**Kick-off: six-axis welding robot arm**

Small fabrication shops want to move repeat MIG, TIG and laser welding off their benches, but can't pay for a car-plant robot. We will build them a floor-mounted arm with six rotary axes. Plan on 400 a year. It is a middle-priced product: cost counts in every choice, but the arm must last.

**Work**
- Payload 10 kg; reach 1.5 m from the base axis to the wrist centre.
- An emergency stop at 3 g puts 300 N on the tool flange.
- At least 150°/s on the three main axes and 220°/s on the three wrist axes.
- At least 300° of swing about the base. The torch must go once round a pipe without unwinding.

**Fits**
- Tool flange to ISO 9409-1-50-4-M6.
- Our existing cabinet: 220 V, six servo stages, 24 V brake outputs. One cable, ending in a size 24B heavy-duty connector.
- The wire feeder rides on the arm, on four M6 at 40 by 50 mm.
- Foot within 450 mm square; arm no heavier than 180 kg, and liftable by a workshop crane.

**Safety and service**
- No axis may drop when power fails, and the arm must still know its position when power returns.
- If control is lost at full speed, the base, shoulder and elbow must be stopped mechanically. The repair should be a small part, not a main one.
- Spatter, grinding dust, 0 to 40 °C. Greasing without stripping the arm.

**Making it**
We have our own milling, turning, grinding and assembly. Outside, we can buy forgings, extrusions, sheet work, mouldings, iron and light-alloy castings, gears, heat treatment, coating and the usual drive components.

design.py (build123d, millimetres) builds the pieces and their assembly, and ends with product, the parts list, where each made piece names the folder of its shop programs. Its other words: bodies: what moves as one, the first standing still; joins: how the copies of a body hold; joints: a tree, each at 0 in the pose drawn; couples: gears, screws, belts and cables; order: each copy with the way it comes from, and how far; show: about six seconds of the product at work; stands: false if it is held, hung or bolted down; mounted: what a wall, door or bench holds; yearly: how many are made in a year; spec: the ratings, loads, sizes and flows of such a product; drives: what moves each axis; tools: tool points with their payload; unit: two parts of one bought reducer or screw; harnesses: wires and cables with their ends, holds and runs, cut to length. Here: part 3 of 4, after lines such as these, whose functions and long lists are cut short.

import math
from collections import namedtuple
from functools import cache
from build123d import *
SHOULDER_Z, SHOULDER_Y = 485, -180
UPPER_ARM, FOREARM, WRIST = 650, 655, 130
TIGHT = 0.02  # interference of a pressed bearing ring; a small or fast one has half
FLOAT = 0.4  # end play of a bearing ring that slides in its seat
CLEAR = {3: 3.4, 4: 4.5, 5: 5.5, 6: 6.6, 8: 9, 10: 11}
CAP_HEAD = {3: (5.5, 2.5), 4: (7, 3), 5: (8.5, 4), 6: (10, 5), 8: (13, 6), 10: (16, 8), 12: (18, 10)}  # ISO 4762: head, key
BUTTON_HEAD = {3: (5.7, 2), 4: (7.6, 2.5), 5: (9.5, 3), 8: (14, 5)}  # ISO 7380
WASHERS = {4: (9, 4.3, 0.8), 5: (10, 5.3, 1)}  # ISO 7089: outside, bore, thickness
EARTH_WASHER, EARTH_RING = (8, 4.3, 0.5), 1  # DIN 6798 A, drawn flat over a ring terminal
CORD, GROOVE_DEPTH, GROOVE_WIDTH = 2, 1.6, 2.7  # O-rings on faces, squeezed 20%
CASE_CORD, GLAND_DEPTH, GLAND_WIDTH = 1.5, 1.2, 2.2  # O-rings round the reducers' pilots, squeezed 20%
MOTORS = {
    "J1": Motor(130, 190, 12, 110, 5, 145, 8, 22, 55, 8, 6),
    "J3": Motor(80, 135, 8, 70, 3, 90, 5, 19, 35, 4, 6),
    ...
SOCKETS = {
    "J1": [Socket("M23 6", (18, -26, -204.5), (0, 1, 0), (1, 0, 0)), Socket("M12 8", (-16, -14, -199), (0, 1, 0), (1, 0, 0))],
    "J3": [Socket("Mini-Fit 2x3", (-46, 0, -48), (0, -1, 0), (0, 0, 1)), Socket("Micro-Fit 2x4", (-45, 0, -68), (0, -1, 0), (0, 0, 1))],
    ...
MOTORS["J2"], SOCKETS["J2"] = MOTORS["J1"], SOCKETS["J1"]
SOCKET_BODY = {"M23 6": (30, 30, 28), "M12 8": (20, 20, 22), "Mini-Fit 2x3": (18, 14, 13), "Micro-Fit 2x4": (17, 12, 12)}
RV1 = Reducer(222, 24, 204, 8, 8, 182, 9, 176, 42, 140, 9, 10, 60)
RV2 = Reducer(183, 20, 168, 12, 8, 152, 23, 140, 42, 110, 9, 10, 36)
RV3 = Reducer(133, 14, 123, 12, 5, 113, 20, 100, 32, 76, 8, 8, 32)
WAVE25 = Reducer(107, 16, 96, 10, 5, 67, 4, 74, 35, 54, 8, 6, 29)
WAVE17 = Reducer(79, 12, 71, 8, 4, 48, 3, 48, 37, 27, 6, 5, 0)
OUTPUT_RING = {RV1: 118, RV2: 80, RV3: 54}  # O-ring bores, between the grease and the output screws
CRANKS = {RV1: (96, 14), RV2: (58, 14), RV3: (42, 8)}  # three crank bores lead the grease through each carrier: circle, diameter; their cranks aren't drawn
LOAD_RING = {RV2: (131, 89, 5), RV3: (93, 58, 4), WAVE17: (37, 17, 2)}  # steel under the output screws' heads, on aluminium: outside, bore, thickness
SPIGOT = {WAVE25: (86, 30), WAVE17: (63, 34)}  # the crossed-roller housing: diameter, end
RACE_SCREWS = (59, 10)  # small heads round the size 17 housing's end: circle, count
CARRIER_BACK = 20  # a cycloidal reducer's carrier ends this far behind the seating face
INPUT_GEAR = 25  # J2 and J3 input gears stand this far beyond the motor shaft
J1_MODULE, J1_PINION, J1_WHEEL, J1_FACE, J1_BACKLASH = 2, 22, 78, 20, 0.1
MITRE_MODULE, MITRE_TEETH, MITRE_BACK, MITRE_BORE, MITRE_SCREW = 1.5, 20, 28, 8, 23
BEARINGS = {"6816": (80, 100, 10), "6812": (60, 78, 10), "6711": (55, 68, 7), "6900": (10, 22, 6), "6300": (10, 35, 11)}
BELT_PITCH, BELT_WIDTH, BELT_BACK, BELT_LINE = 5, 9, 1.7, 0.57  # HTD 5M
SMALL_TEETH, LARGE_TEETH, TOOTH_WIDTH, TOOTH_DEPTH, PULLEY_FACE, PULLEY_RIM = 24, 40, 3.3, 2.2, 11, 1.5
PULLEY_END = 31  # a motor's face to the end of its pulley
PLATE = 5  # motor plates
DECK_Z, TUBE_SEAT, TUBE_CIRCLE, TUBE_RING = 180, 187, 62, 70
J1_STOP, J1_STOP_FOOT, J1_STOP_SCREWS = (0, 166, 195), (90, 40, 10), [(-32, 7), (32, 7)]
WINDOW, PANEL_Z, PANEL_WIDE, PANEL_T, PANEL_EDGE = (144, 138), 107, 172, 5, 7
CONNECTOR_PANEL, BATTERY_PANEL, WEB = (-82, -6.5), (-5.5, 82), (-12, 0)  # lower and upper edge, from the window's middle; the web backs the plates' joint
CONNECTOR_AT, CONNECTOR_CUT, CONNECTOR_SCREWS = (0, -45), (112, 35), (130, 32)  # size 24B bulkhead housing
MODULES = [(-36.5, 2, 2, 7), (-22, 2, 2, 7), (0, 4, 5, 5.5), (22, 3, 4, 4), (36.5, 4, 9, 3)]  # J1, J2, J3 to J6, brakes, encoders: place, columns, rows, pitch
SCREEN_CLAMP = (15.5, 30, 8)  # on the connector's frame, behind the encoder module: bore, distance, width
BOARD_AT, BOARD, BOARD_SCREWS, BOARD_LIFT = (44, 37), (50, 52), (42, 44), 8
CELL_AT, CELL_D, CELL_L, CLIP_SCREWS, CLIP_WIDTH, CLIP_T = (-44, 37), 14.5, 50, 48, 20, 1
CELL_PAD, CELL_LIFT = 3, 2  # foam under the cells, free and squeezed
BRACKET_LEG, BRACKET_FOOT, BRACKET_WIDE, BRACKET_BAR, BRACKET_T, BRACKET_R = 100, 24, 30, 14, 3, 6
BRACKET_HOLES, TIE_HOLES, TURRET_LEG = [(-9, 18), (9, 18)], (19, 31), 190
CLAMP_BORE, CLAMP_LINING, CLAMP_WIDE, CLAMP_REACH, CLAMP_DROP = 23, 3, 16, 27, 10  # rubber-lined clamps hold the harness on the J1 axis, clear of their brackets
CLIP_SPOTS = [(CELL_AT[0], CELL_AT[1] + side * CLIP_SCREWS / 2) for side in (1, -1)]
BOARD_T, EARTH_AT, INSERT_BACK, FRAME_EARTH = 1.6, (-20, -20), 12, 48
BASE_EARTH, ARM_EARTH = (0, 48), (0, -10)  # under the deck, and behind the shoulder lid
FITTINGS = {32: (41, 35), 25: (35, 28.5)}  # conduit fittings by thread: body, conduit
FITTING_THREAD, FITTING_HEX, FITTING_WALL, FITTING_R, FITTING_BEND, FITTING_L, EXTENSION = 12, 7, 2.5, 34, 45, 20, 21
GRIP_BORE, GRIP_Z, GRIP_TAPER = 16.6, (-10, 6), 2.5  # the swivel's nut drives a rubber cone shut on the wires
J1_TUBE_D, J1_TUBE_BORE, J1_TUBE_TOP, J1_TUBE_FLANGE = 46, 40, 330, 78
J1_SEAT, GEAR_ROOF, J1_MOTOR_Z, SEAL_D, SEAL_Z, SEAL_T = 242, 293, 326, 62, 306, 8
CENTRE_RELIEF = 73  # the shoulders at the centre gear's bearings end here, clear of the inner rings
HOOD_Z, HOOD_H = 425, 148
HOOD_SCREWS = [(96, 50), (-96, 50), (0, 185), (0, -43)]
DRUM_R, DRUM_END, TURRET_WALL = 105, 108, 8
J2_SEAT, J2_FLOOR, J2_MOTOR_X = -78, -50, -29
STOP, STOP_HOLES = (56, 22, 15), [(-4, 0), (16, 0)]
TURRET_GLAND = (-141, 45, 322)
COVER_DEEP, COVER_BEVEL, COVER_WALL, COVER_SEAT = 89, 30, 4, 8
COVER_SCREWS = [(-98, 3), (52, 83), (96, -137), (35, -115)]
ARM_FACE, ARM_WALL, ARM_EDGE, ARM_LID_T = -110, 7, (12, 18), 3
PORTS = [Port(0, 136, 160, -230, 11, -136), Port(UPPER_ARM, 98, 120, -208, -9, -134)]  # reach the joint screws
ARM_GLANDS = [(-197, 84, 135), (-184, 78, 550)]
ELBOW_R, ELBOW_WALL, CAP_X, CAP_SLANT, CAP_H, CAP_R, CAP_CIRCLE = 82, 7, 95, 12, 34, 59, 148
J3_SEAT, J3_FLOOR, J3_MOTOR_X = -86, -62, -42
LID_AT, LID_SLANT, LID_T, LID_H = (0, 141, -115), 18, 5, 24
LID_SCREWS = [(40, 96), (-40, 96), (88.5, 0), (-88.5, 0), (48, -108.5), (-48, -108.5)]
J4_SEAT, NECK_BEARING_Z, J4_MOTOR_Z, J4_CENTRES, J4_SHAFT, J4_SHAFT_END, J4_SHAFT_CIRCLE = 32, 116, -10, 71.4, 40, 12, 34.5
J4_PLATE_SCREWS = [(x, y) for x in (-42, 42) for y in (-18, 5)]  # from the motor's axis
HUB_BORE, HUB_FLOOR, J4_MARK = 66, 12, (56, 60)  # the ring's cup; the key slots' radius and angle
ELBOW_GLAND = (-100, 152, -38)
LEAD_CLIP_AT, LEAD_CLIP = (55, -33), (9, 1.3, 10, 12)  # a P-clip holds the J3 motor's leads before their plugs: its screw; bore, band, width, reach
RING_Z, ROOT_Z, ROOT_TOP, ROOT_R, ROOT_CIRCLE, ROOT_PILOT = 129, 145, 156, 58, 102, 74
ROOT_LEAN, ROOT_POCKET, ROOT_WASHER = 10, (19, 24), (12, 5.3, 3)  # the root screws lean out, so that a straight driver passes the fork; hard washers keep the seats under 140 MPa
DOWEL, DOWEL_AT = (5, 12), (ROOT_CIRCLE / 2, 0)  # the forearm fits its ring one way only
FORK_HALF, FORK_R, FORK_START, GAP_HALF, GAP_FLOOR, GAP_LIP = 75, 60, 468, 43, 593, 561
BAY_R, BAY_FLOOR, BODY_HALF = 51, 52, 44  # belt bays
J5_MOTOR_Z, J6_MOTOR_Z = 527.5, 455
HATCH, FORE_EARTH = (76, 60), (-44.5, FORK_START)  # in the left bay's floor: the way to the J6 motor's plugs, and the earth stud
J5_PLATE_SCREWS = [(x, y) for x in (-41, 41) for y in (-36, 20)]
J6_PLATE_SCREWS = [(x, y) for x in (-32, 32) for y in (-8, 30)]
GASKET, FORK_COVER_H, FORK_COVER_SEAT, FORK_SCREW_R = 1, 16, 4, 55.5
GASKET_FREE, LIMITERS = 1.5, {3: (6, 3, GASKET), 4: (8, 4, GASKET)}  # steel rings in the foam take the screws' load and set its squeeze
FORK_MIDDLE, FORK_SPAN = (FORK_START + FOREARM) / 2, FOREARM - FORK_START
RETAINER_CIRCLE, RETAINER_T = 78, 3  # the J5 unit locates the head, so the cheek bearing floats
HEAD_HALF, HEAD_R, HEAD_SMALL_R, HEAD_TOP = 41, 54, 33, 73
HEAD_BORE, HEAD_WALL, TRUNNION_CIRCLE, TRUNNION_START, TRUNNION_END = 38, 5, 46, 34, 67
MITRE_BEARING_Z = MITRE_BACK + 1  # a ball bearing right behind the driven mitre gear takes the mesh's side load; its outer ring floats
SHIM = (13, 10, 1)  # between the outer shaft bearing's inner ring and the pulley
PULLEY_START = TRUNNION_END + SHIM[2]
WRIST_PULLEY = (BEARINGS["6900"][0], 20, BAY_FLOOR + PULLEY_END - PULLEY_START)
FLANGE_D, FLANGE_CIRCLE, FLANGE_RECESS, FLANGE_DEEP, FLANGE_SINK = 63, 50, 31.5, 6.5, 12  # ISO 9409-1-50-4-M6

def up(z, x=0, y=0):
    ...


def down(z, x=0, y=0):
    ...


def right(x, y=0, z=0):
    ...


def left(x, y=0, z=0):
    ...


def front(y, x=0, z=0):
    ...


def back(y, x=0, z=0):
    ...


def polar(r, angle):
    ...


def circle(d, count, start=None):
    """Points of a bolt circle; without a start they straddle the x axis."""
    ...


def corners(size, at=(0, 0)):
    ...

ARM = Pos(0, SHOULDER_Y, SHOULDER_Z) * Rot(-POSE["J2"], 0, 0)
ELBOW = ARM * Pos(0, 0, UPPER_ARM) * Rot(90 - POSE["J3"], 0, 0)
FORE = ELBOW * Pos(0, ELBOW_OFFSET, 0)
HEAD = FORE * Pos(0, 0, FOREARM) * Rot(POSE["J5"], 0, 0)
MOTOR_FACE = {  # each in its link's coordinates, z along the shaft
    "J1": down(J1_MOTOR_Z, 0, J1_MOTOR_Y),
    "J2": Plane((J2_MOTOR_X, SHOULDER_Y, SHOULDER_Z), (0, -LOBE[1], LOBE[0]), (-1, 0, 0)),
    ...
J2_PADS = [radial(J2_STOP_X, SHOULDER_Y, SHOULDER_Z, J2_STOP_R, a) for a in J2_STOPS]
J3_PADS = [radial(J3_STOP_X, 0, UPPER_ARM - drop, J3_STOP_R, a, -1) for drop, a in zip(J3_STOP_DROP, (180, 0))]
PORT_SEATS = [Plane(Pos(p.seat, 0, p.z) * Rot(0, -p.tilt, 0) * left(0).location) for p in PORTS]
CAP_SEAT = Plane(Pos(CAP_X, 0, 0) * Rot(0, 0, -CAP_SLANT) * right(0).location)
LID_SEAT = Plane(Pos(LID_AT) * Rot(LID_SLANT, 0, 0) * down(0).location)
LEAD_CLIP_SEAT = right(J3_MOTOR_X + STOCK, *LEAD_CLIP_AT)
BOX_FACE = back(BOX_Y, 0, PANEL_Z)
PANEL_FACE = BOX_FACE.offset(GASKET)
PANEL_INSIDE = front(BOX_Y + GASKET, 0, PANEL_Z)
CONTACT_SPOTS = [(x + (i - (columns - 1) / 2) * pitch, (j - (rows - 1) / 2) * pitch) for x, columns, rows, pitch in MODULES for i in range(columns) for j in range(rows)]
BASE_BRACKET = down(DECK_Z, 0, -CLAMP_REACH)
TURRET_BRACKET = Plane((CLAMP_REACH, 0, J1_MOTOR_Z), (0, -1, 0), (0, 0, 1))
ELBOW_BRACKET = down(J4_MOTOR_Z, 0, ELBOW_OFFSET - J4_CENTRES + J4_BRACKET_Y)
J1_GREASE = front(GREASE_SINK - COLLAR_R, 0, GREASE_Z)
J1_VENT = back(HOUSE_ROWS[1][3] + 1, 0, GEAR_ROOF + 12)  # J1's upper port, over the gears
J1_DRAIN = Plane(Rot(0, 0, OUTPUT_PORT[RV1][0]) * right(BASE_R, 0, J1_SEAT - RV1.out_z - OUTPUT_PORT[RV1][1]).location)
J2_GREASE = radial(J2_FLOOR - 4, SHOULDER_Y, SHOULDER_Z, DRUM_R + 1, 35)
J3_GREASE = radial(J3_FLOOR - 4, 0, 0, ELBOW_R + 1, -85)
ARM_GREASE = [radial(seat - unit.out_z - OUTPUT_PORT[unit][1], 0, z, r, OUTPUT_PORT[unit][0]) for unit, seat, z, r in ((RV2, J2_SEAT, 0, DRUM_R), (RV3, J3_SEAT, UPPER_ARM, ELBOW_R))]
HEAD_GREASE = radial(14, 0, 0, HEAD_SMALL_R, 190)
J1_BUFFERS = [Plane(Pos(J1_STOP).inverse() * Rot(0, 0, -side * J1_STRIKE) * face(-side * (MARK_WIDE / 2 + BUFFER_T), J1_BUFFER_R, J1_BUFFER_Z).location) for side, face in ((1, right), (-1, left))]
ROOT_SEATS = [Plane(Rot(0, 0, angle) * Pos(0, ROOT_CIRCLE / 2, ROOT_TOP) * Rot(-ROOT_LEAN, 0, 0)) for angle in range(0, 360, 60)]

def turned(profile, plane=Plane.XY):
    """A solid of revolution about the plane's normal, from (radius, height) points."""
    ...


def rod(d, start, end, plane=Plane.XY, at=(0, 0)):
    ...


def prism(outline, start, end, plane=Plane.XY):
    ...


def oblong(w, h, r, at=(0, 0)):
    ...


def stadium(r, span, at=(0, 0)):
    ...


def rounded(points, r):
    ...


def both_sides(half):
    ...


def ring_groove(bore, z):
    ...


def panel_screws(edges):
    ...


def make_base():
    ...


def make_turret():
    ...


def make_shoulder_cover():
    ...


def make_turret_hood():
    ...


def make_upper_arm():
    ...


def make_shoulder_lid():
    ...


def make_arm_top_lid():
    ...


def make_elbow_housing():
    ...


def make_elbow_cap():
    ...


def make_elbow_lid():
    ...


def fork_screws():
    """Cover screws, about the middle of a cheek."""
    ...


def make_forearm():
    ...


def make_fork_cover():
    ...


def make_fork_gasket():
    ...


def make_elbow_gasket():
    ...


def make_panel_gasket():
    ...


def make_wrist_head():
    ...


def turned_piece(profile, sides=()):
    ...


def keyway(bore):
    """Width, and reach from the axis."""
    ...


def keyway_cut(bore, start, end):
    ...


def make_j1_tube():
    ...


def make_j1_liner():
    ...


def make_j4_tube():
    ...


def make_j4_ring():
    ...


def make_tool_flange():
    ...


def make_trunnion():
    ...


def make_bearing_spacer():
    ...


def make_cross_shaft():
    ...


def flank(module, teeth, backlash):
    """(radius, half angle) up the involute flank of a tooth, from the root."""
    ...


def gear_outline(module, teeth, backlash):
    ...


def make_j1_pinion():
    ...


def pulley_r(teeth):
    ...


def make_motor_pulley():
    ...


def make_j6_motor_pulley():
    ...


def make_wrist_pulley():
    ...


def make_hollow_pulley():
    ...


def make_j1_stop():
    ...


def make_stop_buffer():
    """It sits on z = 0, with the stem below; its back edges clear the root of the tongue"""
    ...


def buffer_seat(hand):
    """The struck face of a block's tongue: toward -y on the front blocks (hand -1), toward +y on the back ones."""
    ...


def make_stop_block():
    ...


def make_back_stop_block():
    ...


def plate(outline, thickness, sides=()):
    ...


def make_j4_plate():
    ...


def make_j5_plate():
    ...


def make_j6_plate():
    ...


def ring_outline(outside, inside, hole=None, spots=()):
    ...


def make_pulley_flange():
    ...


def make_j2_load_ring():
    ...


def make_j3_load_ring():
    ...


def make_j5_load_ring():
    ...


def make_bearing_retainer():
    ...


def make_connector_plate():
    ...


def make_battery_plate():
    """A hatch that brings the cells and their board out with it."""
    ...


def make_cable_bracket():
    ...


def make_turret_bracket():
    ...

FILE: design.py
def cell_clip():
    t, inside, high, end = CLIP_T, CELL_D + 0.1, CELL_D + CELL_LIFT, CLIP_SCREWS / 2 + 6
    with BuildPart() as clip:
        with BuildSketch(Plane.YZ) as section:
            Polygon(*both_sides([(inside, high), (inside, 0), (end, 0), (end, t), (inside + t, t), (inside + t, high + t)]), align=None)
            for (y, z), r in (((inside, high), t), ((inside + t, t), t), ((inside, 0), 2 * t), ((inside + t, high + t), 2 * t)):
                fillet([section.vertices().sort_by_distance((way * y, z, 0))[0] for way in (1, -1)], r)
        extrude(amount=CLIP_WIDTH / 2, both=True)
        with GridLocations(0, CLIP_SCREWS, 1, 2):
            Hole(CLEAR[4] / 2)
    return clip.part


def make_battery_board():
    with BuildPart() as board:
        with BuildSketch():
            Rectangle(*BOARD)
            with Locations(corners(BOARD_SCREWS)):
                Circle(1.6, mode=Mode.SUBTRACT)
        extrude(amount=BOARD_T)
    return board.part


# ================================================================ bought pieces
def key_on(shaft, start, end):
    wide, reach = keyway(shaft)
    return Solid.make_box(wide, wide, end - start, Plane((reach - 0.25 - wide, -wide / 2, start)))


@cache
def servo_stator(axis):
    """Frame, brake and encoder cap with both sockets; the mounting face is z = 0."""
    m = MOTORS[axis]
    notch = m.circle / 2 * math.sqrt(0.5) - CAP_HEAD[m.screw][0] / 2 - 0.6
    with BuildPart() as stator:
        with BuildSketch():
            Rectangle(m.square, m.square)
            Circle(m.circle / 2 + 1.3 * m.screw, mode=Mode.INTERSECT)
            with Locations(circle(m.circle, 4)):
                Circle(CLEAR[m.screw] / 2, mode=Mode.SUBTRACT)
        extrude(amount=-m.flange)
        for size, start, end in ((m.square - 1, m.flange, 0.55 * m.length), (m.square, 0.55 * m.length, 0.8 * m.length), (m.square - 1, 0.8 * m.length, m.length)):
            with BuildSketch(down(-start)):
                Rectangle(size, size)
                with GridLocations(2 * notch + 40, 2 * notch + 40, 2, 2):
                    RectangleRounded(40, 40, m.screw * 0.8, mode=Mode.SUBTRACT)
            extrude(amount=end - start)
        add(rod(m.pilot - 0.02, 0, m.pilot_h))
        for socket in SOCKETS[axis]:
            wide, high, deep = SOCKET_BODY[socket.plug]
            mouth = Plane(socket.at, socket.row, socket.out)
            add(prism(oblong(wide, high, 2), -deep, 0, mouth))
            add(rod(wide - 3, -12, 0, mouth) - rod(wide - 11, -12, 0, mouth) if socket.plug[1].isdigit() else prism(oblong(wide - 3, high - 4, 0.5), -9, 0, mouth), mode=Mode.SUBTRACT)
        add([rod(m.shaft + 4.1, -21, m.pilot_h), rod(m.square / 2 + 1, -m.length / 2 - 0.1, -19.9)], mode=Mode.SUBTRACT)
        if m.square > 60:
            add(ring_groove(m.pilot + 2, 0), mode=Mode.SUBTRACT)
    return stator.part


@cache
def servo_rotor(axis):
    m = MOTORS[axis]
    with BuildPart() as rotor:
        add([rod(m.square / 2, -m.length / 2, -20), rod(m.shaft + 4, -20, m.shoulder), rod(m.shaft - 0.01, m.shoulder, m.shaft_l), key_on(m.shaft, m.shoulder + 4, m.shaft_l - 2)])
        add(rod(m.end_screw, m.shaft_l - 3.5 * m.end_screw, m.shaft_l), mode=Mode.SUBTRACT)
    return rotor.part


def case_holes(unit):
    return [rod(CLEAR[unit.screw], 0, unit.flange, at=at) for at in circle(unit.circle, unit.count)]


def output_spots(unit):
    return circle(unit.out_circle, unit.out_count, None if unit is WAVE25 else 0)


def output_holes(unit):
    return [rod(unit.out_screw, unit.out_z - 2.2 * unit.out_screw, unit.out_z, at=at) for at in output_spots(unit)]

def cycloidal_case(unit):
    """The pin housing; its seating face is z = 0 and the output is toward +z."""
    bore, pilot = unit.out_d / 2 + 0.03, unit.pilot / 2 - 0.01
    with BuildPart() as case:
        add(turned([(bore, -unit.pilot_l), (pilot - 1, -unit.pilot_l), (pilot, 1 - unit.pilot_l), (pilot, 0), (unit.od / 2, 0), (unit.od / 2, unit.flange), (bore, unit.flange),
                    (bore, 10.05), (bore + 4, 10.05), (bore + 4, 3.95), (bore, 3.95)]))
        add(case_holes(unit), mode=Mode.SUBTRACT)
    return case.part


def cycloidal_carrier(unit):
    r, bore = unit.out_d / 2 - 0.01, unit.bore / 2
    with BuildPart() as carrier:
        add(turned([(bore, -CARRIER_BACK), (r, -CARRIER_BACK), (r, 4), (r + 4, 4), (r + 4, 10), (r, 10), (r, unit.out_z - 0.8), (r - 0.8, unit.out_z), (bore, unit.out_z)]))
        add(output_holes(unit), mode=Mode.SUBTRACT)
        add([rod(CRANKS[unit][1], -CARRIER_BACK, unit.out_z, at=at) for at in circle(CRANKS[unit][0], 3)], mode=Mode.SUBTRACT)
        if unit is RV1:  # the seat of the centre gear's lower bearing
            _, race, wide = BEARINGS["6812"]
            add([rod(race, -CARRIER_BACK, wide - CARRIER_BACK), rod(CENTRE_RELIEF, -CARRIER_BACK, wide - CARRIER_BACK + 1)], mode=Mode.SUBTRACT)
    return carrier.part


def centre_gear():
    """J1's input: the wheel between two journals, and the hollow pinion that reaches into the reducer."""
    (journal, _, wide), low = BEARINGS["6812"], J1_SEAT + CARRIER_BACK - GEAR_ROOF - 1
    with BuildPart() as gear:
        add(prism(gear_outline(J1_MODULE, J1_WHEEL, J1_BACKLASH), -J1_FACE - 3, -5))
        add([rod(RV1.bore - 0.1, low - wide - 12, low), rod(journal + TIGHT / 2, low - wide, wide - 0.5), rod(journal + 5, low, 0)])
        Hole(J1_TUBE_D / 2 + 2)
    return gear.part


@cache
def wave_case(unit):
    """Circular spline and crossed-roller housing; z = 0 is the flange's input face."""
    (spigot, end), pilot, cup = SPIGOT[unit], unit.pilot / 2 - 0.01, unit.pilot / 2 - 2
    bore, shaft = unit.out_d / 2 + 0.03, (J4_SHAFT if unit.bore else 14) / 2 + 0.04
    with BuildPart() as case:
        add(turned([(shaft, -unit.pilot_l), (pilot, -unit.pilot_l), (pilot, 0), (unit.od / 2, 0), (unit.od / 2, unit.flange), (spigot / 2 - 0.01, unit.flange), (spigot / 2 - 0.01, end - 0.8),
                    (spigot / 2 - 0.8, end), (bore, end), (bore, end - 2.95), (bore + 3, end - 2.95), (bore + 3, end - 8.05), (cup, end - 8.05), (cup, 1.9), (shaft, 1.9)]))
        add(case_holes(unit), mode=Mode.SUBTRACT)
        if unit is WAVE17:
            add([rod(4.6, end - 2.5, end, at=at) for at in circle(*RACE_SCREWS)], mode=Mode.SUBTRACT)
            add([rod(3.4, end - 3, end - 0.3, at=at) for at in circle(*RACE_SCREWS)])
    return case.part


@cache
def wave_output(unit):
    """The flexspline on its output flange."""
    end, r, cup, bore = SPIGOT[unit][1], unit.out_d / 2 - 0.01, unit.pilot / 2 - 2.3, unit.bore / 2
    with BuildPart() as output:
        add(turned([(cup - 1, 2.5), (cup, 2.5), (cup, end - 8), (r + 3, end - 8), (r + 3, end - 3), (r, end - 3), (r, unit.out_z), (bore, unit.out_z), (bore, 18), (cup - 1, 18)]))
        add(output_holes(unit), mode=Mode.SUBTRACT)
    return output.part


def wave_generator(axis):
    unit = WAVE25 if axis == "J4" else WAVE17
    with BuildPart() as generator:
        add(rod(unit.pilot - 6.8, 2, 17.9))
        if axis == "J4":
            end = J4_SHAFT_END - J4_SEAT
            add(rod(J4_SHAFT - 0.01, end, 2))
            add([rod(unit.bore, end, 18), *[rod(3, end, end + 9, at=at) for at in circle(J4_SHAFT_CIRCLE, 6)]], mode=Mode.SUBTRACT)
        elif axis == "J5":
            shoulder, end = BAY_FLOOR + unit.flange - PULLEY_START, unit.flange - PULLEY_END + 0.5
            add([rod(14, shoulder, 2), rod(WRIST_PULLEY[0] - 0.01, end, shoulder), key_on(WRIST_PULLEY[0], end + 2, shoulder - 2)])
            add(rod(4, end, end + 9), mode=Mode.SUBTRACT)
        else:
            (journal, _, wide), shoulder = BEARINGS["6300"], MITRE_BACK - HEAD_TOP
            add([rod(14, MITRE_BEARING_Z + wide - HEAD_TOP, 2), rod(journal + TIGHT / 2, shoulder, 0), rod(MITRE_BORE - 0.01, shoulder - 16, shoulder)])
            add(prism(oblong(16, 6, 1, (0, MITRE_SCREW - HEAD_TOP)), MITRE_BORE / 2 - 0.5, 6, right(0)), mode=Mode.SUBTRACT)
    return generator.part


@cache
def mitre_gear():
    """Straight teeth; the cone's apex is the origin."""
    r, lean, toe = MITRE_MODULE * MITRE_TEETH / 2, math.sqrt(0.5), 0.72
    side = [polar(*point) for point in flank(MITRE_MODULE, MITRE_TEETH / lean, 0.12)]
    side = [(side[0][0] - 0.5, side[0][1]), *side[::2]]
    heel = [Vector(r + (u - r / lean) * lean, v, r - (u - r / lean) * lean) for u, v in side + [(u, -v) for u, v in reversed(side)]]
    tooth = Solid.make_loft([Wire.make_polygon([p * k for p in heel]) for k in (0.99, toe + 0.01)], True)
    root = (r - 1.25 * MITRE_MODULE * lean, r + 1.25 * MITRE_MODULE * lean)
    with BuildPart() as gear:
        add(turned([(MITRE_BORE / 2, root[1] * toe), (root[0] * toe, root[1] * toe), root, (11, root[1] + root[0] - 11), (11, MITRE_BACK), (MITRE_BORE / 2, MITRE_BACK)]))
        with PolarLocations(0, MITRE_TEETH):
            add(tooth)
        add(rod(4, 0, 12, right(0, 0, MITRE_SCREW)), mode=Mode.SUBTRACT)
    return gear.part


def toothed_belt(centres, teeth=SMALL_TEETH):
    """From the motor's pulley at the origin to the driven one along y; the teeth that lie in the pulleys aren't drawn"""
    r0, r1 = pulley_r(SMALL_TEETH) + 0.02, pulley_r(teeth) + 0.02
    lean, far = math.degrees(math.asin((r1 - r0) / centres)), Vector(0, centres)
    with BuildPart() as belt:
        with BuildSketch():
            for more, mode in ((BELT_BACK, Mode.ADD), (0, Mode.SUBTRACT)):
                with BuildLine():
                    near_arc = CenterArc((0, 0), r0 + more, 180 + lean, 180 - 2 * lean)
                    far_arc = CenterArc(far, r1 + more, -lean, 180 + 2 * lean)
                    Line(near_arc @ 1, far_arc @ 0)
                    Line(far_arc @ 1, near_arc @ 0)
                make_face(mode=mode)
            for a, b in ((near_arc @ 1, far_arc @ 0), (near_arc @ 0, far_arc @ 1)):
                with Locations([a + (b - a).normalized() * s for s in range(12, int((b - a).length) - 11, BELT_PITCH)]):
                    Circle(1.5)
        extrude(amount=BELT_WIDTH)
    return belt.part


@cache
def bearing_ring(size, outer):
    bore, od, wide = BEARINGS[size]
    race = bore + 0.32 * (od - bore)
    return plate(ring_outline(od, race + 0.1) if outer else ring_outline(race, bore), wide)


@cache
def thin_bearing_ring(size, outer):
    """The row of balls is a ridge on the inner ring, which runs in the outer ring's groove"""
    (bore, od, wide), play = BEARINGS[size], 0.05 if outer else 0
    with BuildPart() as ring:
        add(bearing_ring(size, outer))
        add(prism(ring_outline(bore + 0.75 * (od - bore) + 2 * play, bore + 1), 0.3 * wide - play, 0.7 * wide + play), mode=Mode.SUBTRACT if outer else Mode.ADD)
    return ring.part


def lip_seal():
    r, lip = SEAL_D / 2 + 0.1, J1_TUBE_D / 2 - 0.15
    return turned_piece([(r - 2, 0), (r, 0), (r, SEAL_T), (lip + 1, SEAL_T), (lip, 2), (lip + 1, 1), (lip + 2.5, 1), (lip + 3, SEAL_T - 2), (r - 2, SEAL_T - 2)])


@cache
def o_ring(bore, cord=CORD):
    with BuildPart() as ring:
        Torus((bore + cord) / 2, cord / 2)
    return ring.part


@cache
def washer(outside, bore, thickness):
    return plate(ring_outline(outside, bore), thickness)


@cache
def screw(standard, d, length):
    """The head bears on z = 0; a set screw's top lies there."""
    head, key = {"ISO4762": CAP_HEAD, "ISO7380": BUTTON_HEAD, "ISO4026": {d: (d, d / 2)}}[standard][d]
    shank = [(0, -length), (0.39 * d, -length), (d / 2, 0.11 * d - length), (d / 2, 0)]
    crown = {"ISO4762": [(head / 2, 0), (head / 2, 0.9 * d), (0.45 * head, d), (0, d)],
             "ISO7380": [(head / 2, 0), (head / 2, 0.08 * d), (0.45 * head, 0.22 * d), (0.33 * head, 0.44 * d), (0.22 * head, 0.55 * d), (0, 0.55 * d)], "ISO4026": [(0, 0)]}[standard]
    with BuildPart() as piece:
        add(turned(shank + crown))
        with BuildSketch(up(crown[-1][1])):
            RegularPolygon(key / 2, 6, major_radius=False)
        extrude(amount=-0.45 * d, mode=Mode.SUBTRACT)
    return piece.part


def dowel():
    r, half = (DOWEL[0] + TIGHT / 2) / 2, DOWEL[1] / 2
    return turned_piece([(0, -half), (r - 0.4, -half), (r, 1 - half), (r, half - 1), (r - 0.4, half), (0, half)])


@cache
def board_spacer():
    with BuildPart() as spacer:
        with BuildSketch():
            RegularPolygon(2.75, 6, major_radius=False)
        extrude(amount=BOARD_LIFT)
        add(rod(3, -PANEL_T, 0))
        add(rod(3, 2, BOARD_LIFT), mode=Mode.SUBTRACT)
    return spacer.part


def gland_stub(thread):
    """The threaded end and the hexagon of a conduit fitting."""
    body = FITTINGS[thread][0]
    with BuildPart() as stub:
        with BuildSketch():
            RegularPolygon(body / 2 + 0.2, 6, major_radius=False)
            Circle(body / 2 + 2.5, mode=Mode.INTERSECT)
        extrude(amount=FITTING_HEX)
        add(rod(thread, -FITTING_THREAD, 0))
        Hole(thread / 2 - FITTING_WALL)
    return stub.part


def gland_extension(thread):
    with BuildPart() as extension:
        add([gland_stub(thread), rod(FITTINGS[thread][0], FITTING_HEX, EXTENSION)])
        add(rod(thread, FITTING_HEX - 1, EXTENSION), mode=Mode.SUBTRACT)
    return extension.part


@cache
def wire_grip(thread):
    """The rubber cone of a fitting's strain relief, as squeezed."""
    (start, end), seat = GRIP_Z, thread / 2 - FITTING_WALL
    return turned_piece([(GRIP_BORE / 2, start), (seat, start), (seat + GRIP_TAPER, end), (GRIP_BORE / 2, end)])


@cache
def conduit_fitting(thread):
    """A swivel bend that grips the conduit in its mouth and the wires in its threaded end."""
    body, mouth = FITTINGS[thread]
    with BuildPart() as fitting:
        add(gland_stub(thread))
        revolve(Pos(0, 0, FITTING_HEX) * ring_outline(body - 4, thread - 2 * FITTING_WALL), Axis((FITTING_R, 0, FITTING_HEX), (0, 1, 0)), FITTING_BEND)
        add(turned([(thread / 2 - FITTING_WALL, 0), (body / 2 - 2, 0), (body / 2, 2), (body / 2, FITTING_L), (mouth / 2, FITTING_L), (mouth / 2, 2), (thread / 2 - FITTING_WALL, 2)], Plane(MOUTH)))
        add(wire_grip(thread), mode=Mode.SUBTRACT)
    return fitting.part


def clamp_band(bore, wide):
    """A band round z, drawn shut by a screw through its two ears."""
    r = bore / 2
    with BuildPart() as band:
        with BuildSketch():
            Circle(r + 1.5)
            with Locations((r + 5, 0)):
                Rectangle(12, 5)
                Rectangle(14, 2, mode=Mode.SUBTRACT)
            Circle(r, mode=Mode.SUBTRACT)
        extrude(amount=wide / 2, both=True)
        add([rod(4, -5, 2.5, front(0, r + 6.5)), rod(7, 2.5, 5.5, front(0, r + 6.5))])
    return band.part


@cache
def harness_clamp():
    """Its tapped boss points along y."""
    bore = CLAMP_BORE + 2 * CLAMP_LINING
    with BuildPart() as clamp:
        add([clamp_band(bore, CLAMP_WIDE), rod(12, bore / 2 + 0.1, CLAMP_REACH, back(0))])
        add(rod(5, CLAMP_REACH - 10, CLAMP_REACH, back(0)), mode=Mode.SUBTRACT)
    return clamp.part


@cache
def clamp_lining():
    """Its lips reach round the band's edges."""
    r, half = CLAMP_BORE / 2, CLAMP_WIDE / 2
    lip = [(r + CLAMP_LINING, half), (r + CLAMP_LINING + 2, half), (r + CLAMP_LINING + 2, half + 2), (r + 1.5, half + 2), (r, half)]
    return turned_piece([*lip, *((x, -z) for x, z in reversed(lip))])


def lead_clip():
    """Its two ears lie on z = 0 under the screw, and the leads pass along x."""
    bore, band, wide, reach = LEAD_CLIP
    with BuildPart() as clip:
        with BuildSketch(Plane.YZ):
            with Locations((-reach, 0)):
                Rectangle(reach + wide / 2, 2 * band, align=Align.MIN)
            with Locations((-reach, bore / 2 + band)):
                Circle(bore / 2 + band)
                Circle(bore / 2, mode=Mode.SUBTRACT)
        extrude(amount=wide / 2, both=True)
        Hole(CLEAR[4] / 2)
    return clip.part


def base_connector():
    with BuildPart() as housing:
        with BuildSketch():
            RectangleRounded(140, 43, 4)
            with Locations(corners(CONNECTOR_SCREWS)):
                Circle(CLEAR[4] / 2, mode=Mode.SUBTRACT)
        extrude(amount=4)
        add([prism(oblong(120, 43, 4), 4, 28), prism(oblong(104, 34, 2), -INSERT_BACK - PANEL_T, 0)])
        add(prism(oblong(112, 36, 2), 20, 28), mode=Mode.SUBTRACT)
        with Locations([(x, y, 20) for x, y in CONTACT_SPOTS]):
            Box(2, 2, 12, mode=Mode.SUBTRACT)
        for way in (1, -1):  # the latch
            add(prism(rounded([(-6, 8), (6, 8), (34, 22), (34, 30), (10, 38), (-6, 38)], 3), 60 * way, 61.2 * way, right(0)))
        add(rod(8, -60.5, 60.5, right(0, 29, 26)))
        (bore, reach, wide), rear, x = SCREEN_CLAMP, -INSERT_BACK - PANEL_T, MODULES[-1][0]
        add([Pos(x, 0, rear - reach) * Rot(0, 0, 180) * clamp_band(bore, wide), prism(oblong(10, 2, 0.5, (x, -16)), rear - reach - wide / 2, rear),
             prism(oblong(5, 16 - bore / 2 - 0.5, 0.5, (x, -(16 + bore / 2 + 0.5) / 2)), rear - reach - wide / 2, rear - reach + wide / 2)])
    return housing.part


@cache
def lithium_cell():
    r = CELL_D / 2
    return turned_piece([(0, 0), (r - 1, 0), (r, 1), (r, CELL_L - 1), (r - 1, CELL_L), (0, CELL_L)])


# ================================================================ where the drives and covers sit
FLOOR = Location()
LINK = {"J1": FLOOR, "J2": FLOOR, "J3": ELBOW, "J4": ELBOW, "J5": FORE, "J6": FORE}
MOTOR = {axis: LINK[axis] * face.location for axis, face in MOTOR_FACE.items()}
UNIT = {
    "J1": down(J1_SEAT).location,
    "J2": left(J2_SEAT, SHOULDER_Y, SHOULDER_Z).location,
    "J3": ELBOW * left(J3_SEAT).location,
    "J4": FORE * Pos(0, 0, J4_SEAT),
    "J5": FORE * right(-BAY_FLOOR - WAVE17.flange, 0, FOREARM).location,
    "J6": HEAD * Pos(0, 0, HEAD_TOP),
}
OUTPUT = UNIT | {"J2": ARM * left(J2_SEAT).location, "J3": ARM * left(J3_SEAT, 0, UPPER_ARM).location, "J5": HEAD * right(-BAY_FLOOR - WAVE17.flange).location}
CROSS = HEAD * right(0).location
CROSS_SHAFT = CROSS * Rot(0, 0, 180 / MITRE_TEETH)
CENTRE_GEAR = Pos(0, 0, GEAR_ROOF + 1)
CENTRE_BEARINGS = [CENTRE_GEAR, Pos(0, 0, J1_SEAT + CARRIER_BACK - BEARINGS["6812"][2])]
J4_PULLEY = FORE * down(J4_MOTOR_Z + PULLEY_END + PULLEY_RIM).location
J5_PULLEY = UNIT["J5"] * down(BAY_FLOOR + WAVE17.flange - PULLEY_START).location
J6_PULLEY = CROSS_SHAFT * Pos(0, 0, PULLEY_START)
PULLEY_ENDS = [*[MOTOR[axis] * Pos(0, 0, PULLEY_END) for axis in ("J4", "J5", "J6")], *[at * Pos(0, 0, WRIST_PULLEY[2]) for at in (J5_PULLEY, J6_PULLEY)]]
BELT = Pos(0, 0, PULLEY_END - (PULLEY_FACE + BELT_WIDTH) / 2)
RETAINER = FORE * right(BAY_FLOOR, 0, FOREARM).location
CHEEKS = [FORE * plane.location for plane in (left(-FORK_HALF, 0, FORK_MIDDLE), right(FORK_HALF, 0, FORK_MIDDLE))]
STOPS = [plane.location for plane in J2_PADS] + [ARM * plane.location for plane in J3_PADS]
BUFFERS = [stop * buffer_seat(hand).location for stop, hand in zip(STOPS, (-1, 1, -1, 1))] + [Pos(J1_STOP) * seat.location for seat in J1_BUFFERS]
LIDS = [ARM * seat.location for seat in PORT_SEATS]
ELBOW_LID = ELBOW * LID_SEAT.location
COVER = right(DRUM_END, SHOULDER_Y, SHOULDER_Z).location
BRACKETS = [BASE_BRACKET.location, TURRET_BRACKET.location, ELBOW * ELBOW_BRACKET.location]
CLAMPS = [bracket * Pos(0, -CLAMP_REACH, leg - CLAMP_DROP) for bracket, leg in zip(BRACKETS, (BRACKET_LEG, TURRET_LEG))]
GLAND_SEATS = [left(*TURRET_GLAND).offset(EXTENSION).location, *[ARM * back(y, x, z).location for x, y, z in ARM_GLANDS], ELBOW * left(*ELBOW_GLAND).location]
GLANDS = [seat * Rot(0, 0, swivel) for seat, swivel in zip(GLAND_SEATS, (-130, -65, 72, 105))]
MOUTH = Pos(FITTING_R, 0, FITTING_HEX) * Rot(0, FITTING_BEND, 0) * Pos(-FITTING_R, 0, 0)
CONNECTOR = PANEL_FACE.location * Pos(*CONNECTOR_AT, PANEL_T)
BATTERY_BOARD = PANEL_INSIDE.location * Pos(*BOARD_AT, BOARD_LIFT)
CELLS = [PANEL_INSIDE.location * right(CELL_AT[0] - CELL_L / 2, CELL_AT[1] + way * (CELL_D / 2 + 0.05), CELL_D / 2 + CELL_LIFT).location for way in (-1, 1)]
BONDS = [down(DECK_Z, *BASE_EARTH).location, ARM * left(PORTS[0].floor, *ARM_EARTH).location, FORE * left(-BAY_FLOOR, *FORE_EARTH).location]
EARTH_WASHERS = [place * Pos(0, 0, EARTH_RING) for place in (*BONDS, PANEL_INSIDE.location * Pos(*EARTH_AT))]
OUTPUT_WALL = {"J2": J2_SEAT - RV2.out_z - PORTS[0].floor, "J3": J3_SEAT - RV3.out_z - PORTS[1].floor, "J5": HEAD_WALL}


def on(place, z, spots=((0, 0),)):
    return [place * Pos(x, y, z) for x, y in spots]


def under(place, z, spots):
    return [at * Rot(180, 0, 0) for at in on(place, z, spots)]


def case_screws(axis, unit):
    return on(UNIT[axis], unit.flange, circle(unit.circle, unit.count))


def output_screws(axis, unit, wall):
    return on(OUTPUT[axis], unit.out_z + wall, output_spots(unit))


def ring_seat(axis, unit):
    return OUTPUT[axis] * Pos(0, 0, unit.out_z + OUTPUT_WALL[axis])


def ring_screws(axis, unit):
    return on(ring_seat(axis, unit), LOAD_RING[unit][2], output_spots(unit))


def motor_screws(axis):
    return under(MOTOR[axis], -MOTORS[axis].flange, circle(MOTORS[axis].circle, 4))


CAP, BUTTON, GRUB = "ISO4762", "ISO7380", "ISO4026"
PLATE_WASHERS = {"J4": under(MOTOR["J4"], 0, J4_PLATE_SCREWS), "J5": on(MOTOR["J5"], PLATE, J5_PLATE_SCREWS), "J6": on(MOTOR["J6"], PLATE, J6_PLATE_SCREWS)}
# Cap screws are class 12.9. The earth screws have serrated washers, the others thread locker, the grease plugs thread sealant. Liquid gasket closes the machined
# joints of the hood, shoulder cover, elbow cap and arm lids, and those round the mitre gears; none of these pastes is drawn or listed as a join
SCREWS = {  # standard, thread, length, places
    "Tube screw": (CAP, 4, 12, under(FLOOR, DECK_Z, circle(TUBE_CIRCLE, 4))),
    "J1 case screw": (CAP, 8, 40, case_screws("J1", RV1)),
    "J1 output screw": (CAP, 10, 35, output_screws("J1", RV1, J1_SEAT - RV1.out_z - DECK_Z)),
    "J1 motor screw": (CAP, 8, 25, motor_screws("J1")),
    "Pinion screw": (CAP, 6, 16, on(MOTOR["J1"], MOTORS["J1"].shaft_l + 4)),
    "J2 case screw": (CAP, 8, 35, case_screws("J2", RV2)),
    "J2 output screw": (CAP, 10, 35, ring_screws("J2", RV2)),
    "J2 motor screw": (CAP, 8, 25, motor_screws("J2")),
    "Input gear screw": (CAP, 6, 40, [at for axis in ("J2", "J3") for at in on(MOTOR[axis], MOTORS[axis].shaft_l + INPUT_GEAR)]),
    "J3 case screw": (CAP, 5, 25, case_screws("J3", RV3)),
    "J3 output screw": (CAP, 8, 35, ring_screws("J3", RV3)),
    "J3 motor screw": (CAP, 5, 20, motor_screws("J3")),
    "J4 case screw": (CAP, 5, 25, under(UNIT["J4"], 0, circle(WAVE25.circle, WAVE25.count))),
    "J4 output screw": (CAP, 6, 20, output_screws("J4", WAVE25, HUB_FLOOR)),
    "J4 pulley screw": (CAP, 3, 12, on(J4_PULLEY, PULLEY_RIM + PULLEY_FACE + 3, circle(J4_SHAFT_CIRCLE, 6))),
    "J4 motor screw": (CAP, 5, 12, motor_screws("J4")),
    "J4 plate screw": (CAP, 5, 16, [at * Pos(0, 0, WASHERS[5][2]) for at in PLATE_WASHERS["J4"]]),
    "Root screw": (CAP, 5, 25, [FORE * seat.offset(ROOT_WASHER[2]).location for seat in ROOT_SEATS]),
    "J5 case screw": (CAP, 4, 20, under(UNIT["J5"], 0, circle(WAVE17.circle, WAVE17.count))),
    "J5 output screw": (BUTTON, 5, 16, ring_screws("J5", WAVE17)),
    "J5 motor screw": (CAP, 5, 12, motor_screws("J5")),
    "J5 plate screw": (CAP, 4, 12, [at * Pos(0, 0, WASHERS[4][2]) for at in PLATE_WASHERS["J5"]]),
    "J6 case screw": (CAP, 4, 20, case_screws("J6", WAVE17)),
    "J6 output screw": (CAP, 5, 16, output_screws("J6", WAVE17, WRIST - HEAD_TOP - WAVE17.out_z - FLANGE_SINK)),
    "J6 motor screw": (CAP, 3, 10, motor_screws("J6")),
    "J6 plate screw": (CAP, 4, 12, [at * Pos(0, 0, WASHERS[4][2]) for at in PLATE_WASHERS["J6"]]),
    "Pulley screw": (BUTTON, 4, 8, [PULLEY_ENDS[k] * Pos(0, 0, PULLEY_RIM) for k in (0, 1, 3, 4)]),
    "J6 pulley screw": (BUTTON, 3, 16, on(PULLEY_ENDS[2], PULLEY_RIM)),
    "Trunnion screw": (CAP, 4, 25, on(CROSS, BAY_FLOOR + 3, circle(TRUNNION_CIRCLE, 4))),
    "Retainer screw": (CAP, 4, 10, on(RETAINER, RETAINER_T, circle(RETAINER_CIRCLE, 4))),
    "Mitre set screw": (GRUB, 4, 6, [at * right(MITRE_BORE / 2 + 5.5, 0, MITRE_SCREW).location for at in (CROSS_SHAFT, HEAD)]),
    "J1 stop screw": (CAP, 10, 25, on(Pos(J1_STOP), J1_STOP_FOOT[2], J1_STOP_SCREWS)),
    "Stop screw": (CAP, 8, 35, [at for stop in STOPS[:2] for at in on(stop, STOP[2], STOP_HOLES)]),
    "J3 stop screw": (BUTTON, 8, 40, [at for stop in STOPS[2:] for at in on(stop, STOP[2], STOP_HOLES)]),
    "J1 grease plug": (BUTTON, 8, 10, on(J1_GREASE.location, 0)),
    "J1 drain plug": (GRUB, 10, 10, on(J1_DRAIN.location, -2)),
    "Grease plug": (GRUB, 8, 8, [link * plane.offset(-2).location for link, plane in ((FLOOR, J1_VENT), (FLOOR, J2_GREASE), *((ARM, port) for port in ARM_GREASE), (ELBOW, J3_GREASE), (HEAD, HEAD_GREASE))]),
    "Lead clip screw": (BUTTON, 4, 10, on(ELBOW * LEAD_CLIP_SEAT.location, 2 * LEAD_CLIP[1])),
    "Clamp screw": (CAP, 5, 10, [clamp * back(CLAMP_REACH + BRACKET_T).location for clamp in CLAMPS]),
    "Bracket screw": (CAP, 4, 8, [at for bracket in BRACKETS for at in on(bracket, BRACKET_T, BRACKET_HOLES)]),
    "Connector screw": (CAP, 4, 8, on(CONNECTOR, 4, corners(CONNECTOR_SCREWS))),
    "Panel screw": (CAP, 4, 12, on(PANEL_FACE.location, PANEL_T, panel_screws(CONNECTOR_PANEL) + panel_screws(BATTERY_PANEL))),
    "Clip screw": (BUTTON, 4, 6, on(PANEL_INSIDE.location, CLIP_T, CLIP_SPOTS)),
    "Earth screw": (CAP, 4, 6, on(EARTH_WASHERS[-1], EARTH_WASHER[2])),
    "Bond screw": (CAP, 4, 8, [at * Pos(0, 0, EARTH_WASHER[2]) for at in EARTH_WASHERS[:-1]]),
    "Board screw": (BUTTON, 3, 6, on(BATTERY_BOARD, BOARD_T, corners(BOARD_SCREWS))),
    "Shoulder cover screw": (CAP, 5, 16, on(COVER, COVER_SEAT, COVER_SCREWS)),
    "Hood screw": (CAP, 5, 16, on(FLOOR, HOOD_Z + COVER_SEAT, HOOD_SCREWS)),
    "Arm lid screw": (BUTTON, 4, 10, [at for lid, port in zip(LIDS, PORTS) for at in on(lid, ARM_LID_T, circle(port.lid - 11, 4))]),
    "Cap screw": (CAP, 4, 16, on(ELBOW * CAP_SEAT.location, COVER_SEAT + 1, circle(CAP_CIRCLE, 4))),
    "Elbow lid screw": (BUTTON, 4, 12, on(ELBOW_LID, GASKET + LID_T, LID_SCREWS)),
    "Fork cover screw": (CAP, 3, 10, [at for cheek in CHEEKS for at in on(cheek, GASKET + FORK_COVER_SEAT, fork_screws())]),
}


def screws(name):
    *size, places = SCREWS[name]
    return [place * screw(*size) for place in places]


def on_shaft(axis):
    return MOTOR[axis] * Pos(0, 0, MOTORS[axis].shoulder)


def in_groove(place, z):
    return place * Pos(0, 0, z - GROOVE_DEPTH / 2)


def squeezed(place):
    return place * Pos(0, 0, (GASKET - GASKET_FREE) / 2)


def on_pilot(axis, unit):
    return UNIT[axis] * Pos(0, 0, CASE_CORD / 2 - GLAND_WIDTH) * o_ring(unit.pilot, CASE_CORD)


def input_gear(axis, unit):
    """The reducer's sun pinion, keyed to the motor's shaft."""
    m = MOTORS[axis]
    seat, end = m.shaft_l - m.shoulder + 1, m.shaft_l - m.shoulder + INPUT_GEAR
    with BuildPart() as gear:
        add(turned([(m.shaft / 2, 0), (unit.bore / 2 - 1, 0), (unit.bore / 2 - 1, seat + 6), (10, seat + 10), (10, end), (CLEAR[6] / 2, end), (CLEAR[6] / 2, seat), (m.shaft / 2, seat)]))
        add(keyway_cut(m.shaft, 0, seat), mode=Mode.SUBTRACT)
    return gear.part


if __name__ == "__main__":
    assembly = Compound(children=[
        FLOOR * make_base(),  # Base-1
        Pos(0, 0, TUBE_SEAT) * make_j1_tube(),  # J1 tube-1
        *[plane.location * make_j1_liner() for plane in (down(TUBE_SEAT), up(J1_TUBE_TOP))],  # J1 liner
        in_groove(FLOOR, TUBE_SEAT) * o_ring(TUBE_RING),  # Tube O-ring-1
        Pos(J1_STOP) * make_j1_stop(),  # J1 stop-1
        *[place * make_stop_buffer() for place in BUFFERS],  # Stop buffer
        squeezed(BOX_FACE.location) * make_panel_gasket(),  # Panel gasket-1
        *[place * washer(*LIMITERS[4]) for place in on(BOX_FACE.location, 0, panel_screws(CONNECTOR_PANEL) + panel_screws(BATTERY_PANEL)) + on(ELBOW_LID, 0, LID_SCREWS)],  # Cover limiter
        PANEL_FACE.location * make_connector_plate(),  # Connector plate-1
        CONNECTOR * base_connector(),  # Base connector-1
        PANEL_FACE.location * make_battery_plate(),  # Battery plate-1
        PANEL_INSIDE.location * Pos(*CELL_AT) * plate(oblong(CELL_L, 2 * CELL_D - 1, 1), CELL_PAD),  # Cell pad-1
        BATTERY_BOARD * make_battery_board(),  # Battery board-1
        *[place * board_spacer() for place in on(BATTERY_BOARD, -BOARD_LIFT, corners(BOARD_SCREWS))],  # Board spacer
        *[place * lithium_cell() for place in CELLS],  # Cell
        PANEL_INSIDE.location * Pos(*CELL_AT) * cell_clip(),  # Cell clip-1
        *[place * make_cable_bracket() for place in BRACKETS[::2]],  # Cable bracket
        BRACKETS[1] * make_turret_bracket(),  # Turret bracket-1
        *[place * harness_clamp() for place in CLAMPS],  # Harness clamp
        *[place * clamp_lining() for place in CLAMPS],  # Clamp lining
        *[place * washer(*EARTH_WASHER) for place in EARTH_WASHERS],  # Earth washer
        FLOOR * make_turret(),  # Turret-1
        Pos(0, 0, HOOD_Z) * make_turret_hood(),  # Turret hood-1
        COVER * make_shoulder_cover(),  # Shoulder cover-1
        UNIT["J1"] * cycloidal_case(RV1),  # J1 reducer case-1
        OUTPUT["J1"] * cycloidal_carrier(RV1),  # J1 reducer carrier-1
        CENTRE_GEAR * Rot(0, 0, 180 / J1_WHEEL) * centre_gear(),  # J1 centre gear-1
        *[place * thin_bearing_ring("6812", True) for place in CENTRE_BEARINGS],  # Centre bearing outer
        *[place * thin_bearing_ring("6812", False) for place in CENTRE_BEARINGS],  # Centre bearing inner
        Pos(0, 0, SEAL_Z) * lip_seal(),  # Tube seal-1
        in_groove(OUTPUT["J1"], RV1.out_z + GROOVE_DEPTH) * o_ring(OUTPUT_RING[RV1]),  # J1 O-ring-1
        on_pilot("J1", RV1),  # J1 case O-ring-1
        MOTOR["J1"] * servo_stator("J1"),  # J1 motor-1
        MOTOR["J1"] * servo_rotor("J1"),  # J1 rotor-1

        on_shaft("J1") * make_j1_pinion(),  # J1 pinion-1
        MOTOR["J1"] * Pos(0, 0, MOTORS["J1"].shaft_l + 1) * plate(ring_outline(30, 6.4), 3),  # Pinion washer-1
        *[in_groove(MOTOR[axis], 0) * o_ring(MOTORS[axis].pilot + 2) for axis in ("J1", "J2")],  # Motor O-ring
        UNIT["J2"] * cycloidal_case(RV2),  # J2 reducer case-1
        OUTPUT["J2"] * cycloidal_carrier(RV2),  # J2 reducer carrier-1
        on_shaft("J2") * input_gear("J2", RV2),  # J2 input gear-1
        in_groove(OUTPUT["J2"], RV2.out_z + GROOVE_DEPTH) * o_ring(OUTPUT_RING[RV2]),  # J2 O-ring-1
        on_pilot("J2", RV2),  # J2 case O-ring-1
        MOTOR["J2"] * servo_stator("J1"),  # J2 motor-1
        MOTOR["J2"] * servo_rotor("J1"),  # J2 rotor-1
        *[place * make_stop_block() for place in STOPS[::2]],  # Stop block
        *[place * make_back_stop_block() for place in STOPS[1::2]],  # Back stop block
        left(*TURRET_GLAND).location * gland_extension(32),  # Gland extension-1
        *[place * conduit_fitting(32) for place in GLANDS[:2]],  # Shoulder fitting
        *[place * conduit_fitting(25) for place in GLANDS[2:]],  # Elbow fitting
        *[place * wire_grip(32) for place in GLANDS[:2]],  # Shoulder grip
        *[place * wire_grip(25) for place in GLANDS[2:]],  # Elbow grip
        ARM * make_upper_arm(),  # Upper arm-1
        ring_seat("J2", RV2) * make_j2_load_ring(),  # J2 load ring-1
        ring_seat("J3", RV3) * make_j3_load_ring(),  # J3 load ring-1
        LIDS[0] * make_shoulder_lid(),  # Shoulder lid-1
        LIDS[1] * make_arm_top_lid(),  # Arm top lid-1
        ELBOW * make_elbow_housing(),  # Elbow housing-1
        ELBOW * CAP_SEAT.location * make_elbow_cap(),  # Elbow cap-1
        squeezed(ELBOW_LID) * make_elbow_gasket(),  # Elbow gasket-1
        ELBOW_LID * Pos(0, 0, GASKET) * make_elbow_lid(),  # Elbow lid-1
        UNIT["J3"] * cycloidal_case(RV3),  # J3 reducer case-1
        OUTPUT["J3"] * cycloidal_carrier(RV3),  # J3 reducer carrier-1
        on_shaft("J3") * input_gear("J3", RV3),  # J3 input gear-1
        in_groove(OUTPUT["J3"], RV3.out_z + GROOVE_DEPTH) * o_ring(OUTPUT_RING[RV3]),  # J3 O-ring-1
        on_pilot("J3", RV3),  # J3 case O-ring-1
        MOTOR["J3"] * servo_stator("J3"),  # J3 motor-1
        MOTOR["J3"] * servo_rotor("J3"),  # J3 rotor-1
        in_groove(MOTOR["J3"], 0) * o_ring(MOTORS["J3"].pilot + 2),  # J3 motor O-ring-1
        ELBOW * LEAD_CLIP_SEAT.location * lead_clip(),  # Lead clip-1
        UNIT["J4"] * wave_case(WAVE25),  # J4 reducer case-1
        OUTPUT["J4"] * wave_output(WAVE25),  # J4 flexspline-1
        UNIT["J4"] * wave_generator("J4"),  # J4 wave generator-1
        MOTOR["J4"] * servo_stator("J4"),  # J4 motor-1
        MOTOR["J4"] * servo_rotor("J4"),  # J4 rotor-1
        MOTOR["J4"] * make_j4_plate(),  # J4 plate-1
        *[place * washer(*WASHERS[5]) for place in PLATE_WASHERS["J4"]],  # J4 plate washer
        J4_PULLEY * make_hollow_pulley(),  # Hollow pulley-1
        MOTOR["J4"] * BELT * Rot(0, 0, 180) * toothed_belt(J4_CENTRES, LARGE_TEETH),  # J4 belt-1
        OUTPUT["J4"] * Pos(0, 0, WAVE25.out_z) * make_j4_tube(),  # J4 tube-1
        FORE * Pos(0, 0, RING_Z) * make_j4_ring(),  # J4 ring-1
        FORE * Pos(0, 0, NECK_BEARING_Z) * thin_bearing_ring("6816", True),  # Neck bearing outer-1
        FORE * Pos(0, 0, NECK_BEARING_Z) * thin_bearing_ring("6816", False),  # Neck bearing inner-1
        FORE * Pos(*DOWEL_AT, ROOT_Z) * dowel(),  # Root dowel-1
        *[FORE * seat.location * washer(*ROOT_WASHER) for seat in ROOT_SEATS],  # Root washer
        FORE * make_forearm(),  # Forearm-1
        *[squeezed(place) * make_fork_gasket() for place in CHEEKS],  # Fork gasket
        *[place * washer(*LIMITERS[3]) for cheek in CHEEKS for place in on(cheek, 0, fork_screws())],  # Gasket limiter
        *[place * Pos(0, 0, GASKET) * make_fork_cover() for place in CHEEKS],  # Fork cover
        UNIT["J5"] * wave_case(WAVE17),  # J5 reducer case-1
        OUTPUT["J5"] * wave_output(WAVE17),  # J5 flexspline-1
        UNIT["J5"] * wave_generator("J5"),  # J5 wave generator-1
        MOTOR["J5"] * servo_stator("J5"),  # J5 motor-1
        MOTOR["J5"] * servo_rotor("J5"),  # J5 rotor-1
        MOTOR["J5"] * make_j5_plate(),  # J5 plate-1
        MOTOR["J5"] * BELT * toothed_belt(FOREARM - J5_MOTOR_Z),  # J5 belt-1
        MOTOR["J6"] * servo_stator("J6"),  # J6 motor-1
        MOTOR["J6"] * servo_rotor("J6"),  # J6 rotor-1
        MOTOR["J6"] * make_j6_plate(),  # J6 plate-1
        *[place * washer(*WASHERS[4]) for place in PLATE_WASHERS["J5"] + PLATE_WASHERS["J6"]],  # Plate washer
        MOTOR["J6"] * BELT * toothed_belt(FOREARM - J6_MOTOR_Z),  # J6 belt-1
        *[on_shaft(axis) * make_motor_pulley() for axis in ("J4", "J5")],  # Motor pulley
        on_shaft("J6") * make_j6_motor_pulley(),  # J6 motor pulley-1
        *[place * make_wrist_pulley() for place in (J5_PULLEY, J6_PULLEY)],  # Wrist pulley
        *[place * make_pulley_flange() for place in PULLEY_ENDS],  # Pulley flange
        HEAD * make_wrist_head(),  # Wrist head-1
        ring_seat("J5", WAVE17) * make_j5_load_ring(),  # J5 load ring-1
        CROSS * make_trunnion(),  # Trunnion-1
        RETAINER * make_bearing_retainer(),  # Bearing retainer-1
        RETAINER * Pos(0, 0, FLOAT - BEARINGS["6711"][2]) * thin_bearing_ring("6711", True),  # Cheek bearing outer-1
        RETAINER * Pos(0, 0, FLOAT - BEARINGS["6711"][2]) * thin_bearing_ring("6711", False),  # Cheek bearing inner-1
        *[CROSS * Pos(0, 0, z) * bearing_ring("6900", True) for z in (TRUNNION_START, TRUNNION_END - BEARINGS["6900"][2])],  # Shaft bearing outer
        *[CROSS * Pos(0, 0, z) * bearing_ring("6900", False) for z in (TRUNNION_START, TRUNNION_END - BEARINGS["6900"][2])],  # Shaft bearing inner
        CROSS_SHAFT * make_cross_shaft(),  # Cross shaft-1
        CROSS * Pos(0, 0, TRUNNION_START + BEARINGS["6900"][2]) * make_bearing_spacer(),  # Bearing spacer-1
        CROSS * Pos(0, 0, TRUNNION_END) * washer(*SHIM),  # Pulley shim-1
        CROSS_SHAFT * right(3.2, 0, BAY_FLOOR + PULLEY_END - 7.5).location * plate(stadium(1.5, 7), 3),  # Key-1
        *[place * mitre_gear() for place in (CROSS_SHAFT, HEAD)],  # Mitre gear
        HEAD * Pos(0, 0, MITRE_BEARING_Z) * bearing_ring("6300", True),  # Mitre bearing outer-1
        HEAD * Pos(0, 0, MITRE_BEARING_Z) * bearing_ring("6300", False),  # Mitre bearing inner-1
        UNIT["J6"] * wave_case(WAVE17),  # J6 reducer case-1
        OUTPUT["J6"] * wave_output(WAVE17),  # J6 flexspline-1
        UNIT["J6"] * wave_generator("J6"),  # J6 wave generator-1
        OUTPUT["J6"] * Pos(0, 0, WAVE17.out_z) * make_tool_flange(),  # Tool flange-1
        *screws("Tube screw"),  # Tube screw
        *screws("J1 case screw"),  # J1 case screw
        *screws("J1 output screw"),  # J1 output screw
        *screws("J1 motor screw"),  # J1 motor screw
        *screws("Pinion screw"),  # Pinion screw
        *screws("J2 case screw"),  # J2 case screw
        *screws("J2 output screw"),  # J2 output screw
        *screws("J2 motor screw"),  # J2 motor screw
        *screws("Input gear screw"),  # Input gear screw
        *screws("J3 case screw"),  # J3 case screw
        *screws("J3 output screw"),  # J3 output screw
        *screws("J3 motor screw"),  # J3 motor screw
        *screws("J4 case screw"),  # J4 case screw
        *screws("J4 output screw"),  # J4 output screw
        *screws("J4 pulley screw"),  # J4 pulley screw
        *screws("J4 motor screw"),  # J4 motor screw
        *screws("J4 plate screw"),  # J4 plate screw
        *screws("Root screw"),  # Root screw
        *screws("J5 case screw"),  # J5 case screw
        *screws("J5 output screw"),  # J5 output screw
        *screws("J5 motor screw"),  # J5 motor screw
        *screws("J5 plate screw"),  # J5 plate screw
        *screws("J6 case screw"),  # J6 case screw
        *screws("J6 output screw"),  # J6 output screw
        *screws("J6 motor screw"),  # J6 motor screw
        *screws("J6 plate screw"),  # J6 plate screw
        *screws("Pulley screw"),  # Pulley screw
        *screws("J6 pulley screw"),  # J6 pulley screw
        *screws("Trunnion screw"),  # Trunnion screw
        *screws("Retainer screw"),  # Retainer screw
        *screws("Mitre set screw"),  # Mitre set screw
        *screws("J1 stop screw"),  # J1 stop screw
        *screws("Stop screw"),  # Stop screw
        *screws("J3 stop screw"),  # J3 stop screw
        *screws("J1 grease plug"),  # J1 grease plug
        *screws("J1 drain plug"),  # J1 drain plug
        *screws("Grease plug"),  # Grease plug
        *screws("Lead clip screw"),  # Lead clip screw
        *screws("Clamp screw"),  # Clamp screw
        *screws("Bracket screw"),  # Bracket screw
        *screws("Connector screw"),  # Connector screw
        *screws("Panel screw"),  # Panel screw
        *screws("Clip screw"),  # Clip screw
        *screws("Earth screw"),  # Earth screw
        *screws("Bond screw"),  # Bond screw
        *screws("Board screw"),  # Board screw
        *screws("Shoulder cover screw"),  # Shoulder cover screw
        *screws("Hood screw"),  # Hood screw
        *screws("Arm lid screw"),  # Arm lid screw
        *screws("Cap screw"),  # Cap screw
        *screws("Elbow lid screw"),  # Elbow lid screw
        *screws("Fork cover screw"),  # Fork cover screw
    ])


# ================================================================ the product
RED, BLACK, BRIGHT, DARK = "#c4182f paint", "#1c1c1e paint", "zinc steel", "blackened steel"
A356, AL, C45, SHEET, MILD = "aluminium A356", "aluminium 6061-T6", "steel C45", "steel DC01", "mild steel S235"
S355, FOAM = "structural steel S355", ("foam", "black rubber")
NBR, LINED_CLAMP = {"material": "rubber NBR", "finish": "black rubber"}, "rubber-lined hose clamp 21 to 24 mm with closing screw and M5 boss"
MADE = {  # the foundry ages the aluminium castings to T6 and stress-relieves the iron ones; their routes leave that out
    "Base": ("cast iron", BLACK), "Turret": ("ductile iron", RED), "Upper arm": (A356, RED), "Elbow housing": (A356, RED), "Forearm": (A356, RED), "Wrist head": (A356, RED),
    "Turret hood": (A356, RED), "Shoulder cover": (A356, BLACK), "Elbow cap": (A356, BLACK), "Elbow lid": (A356, RED), "Fork cover": (A356, BLACK),
    "Shoulder lid": ("aluminium 5052-H32", RED), "Arm top lid": ("aluminium 5052-H32", RED), "Fork gasket": FOAM, "Elbow gasket": FOAM, "Panel gasket": FOAM,
    "J1 tube": (C45, DARK), "J4 tube": ("acetal (POM)", "white plastic"), "J4 ring": (C45, DARK), "Tool flange": (C45, DARK), "Trunnion": (C45, DARK), "Cross shaft": (C45, DARK),
    "J1 pinion": ("case-hardening steel 16MnCr5", "steel"), "Stop block": (C45, DARK), "Bearing spacer": (C45, DARK),
    "Back stop block": (C45, DARK), "J1 stop": (S355, DARK), "Stop buffer": ("TPU", "black rubber"), "J1 liner": ("acetal (POM)", "white plastic"),
    "J2 load ring": (S355, BRIGHT), "J3 load ring": (S355, BRIGHT), "J5 load ring": (S355, BRIGHT),
    "Motor pulley": (AL, "aluminium"), "J6 motor pulley": (AL, "aluminium"), "Wrist pulley": (AL, "aluminium"), "Hollow pulley": (AL, "aluminium"),
    "J4 plate": (MILD, BRIGHT), "J5 plate": (MILD, BRIGHT), "J6 plate": (MILD, BRIGHT), "Connector plate": (MILD, BRIGHT), "Battery plate": (MILD, BRIGHT), "Pulley flange": (SHEET, BRIGHT),
    "Bearing retainer": (SHEET, BRIGHT), "Cable bracket": (S355, BRIGHT), "Turret bracket": (S355, BRIGHT), "Battery board": ("FR4", "green plastic"),
}
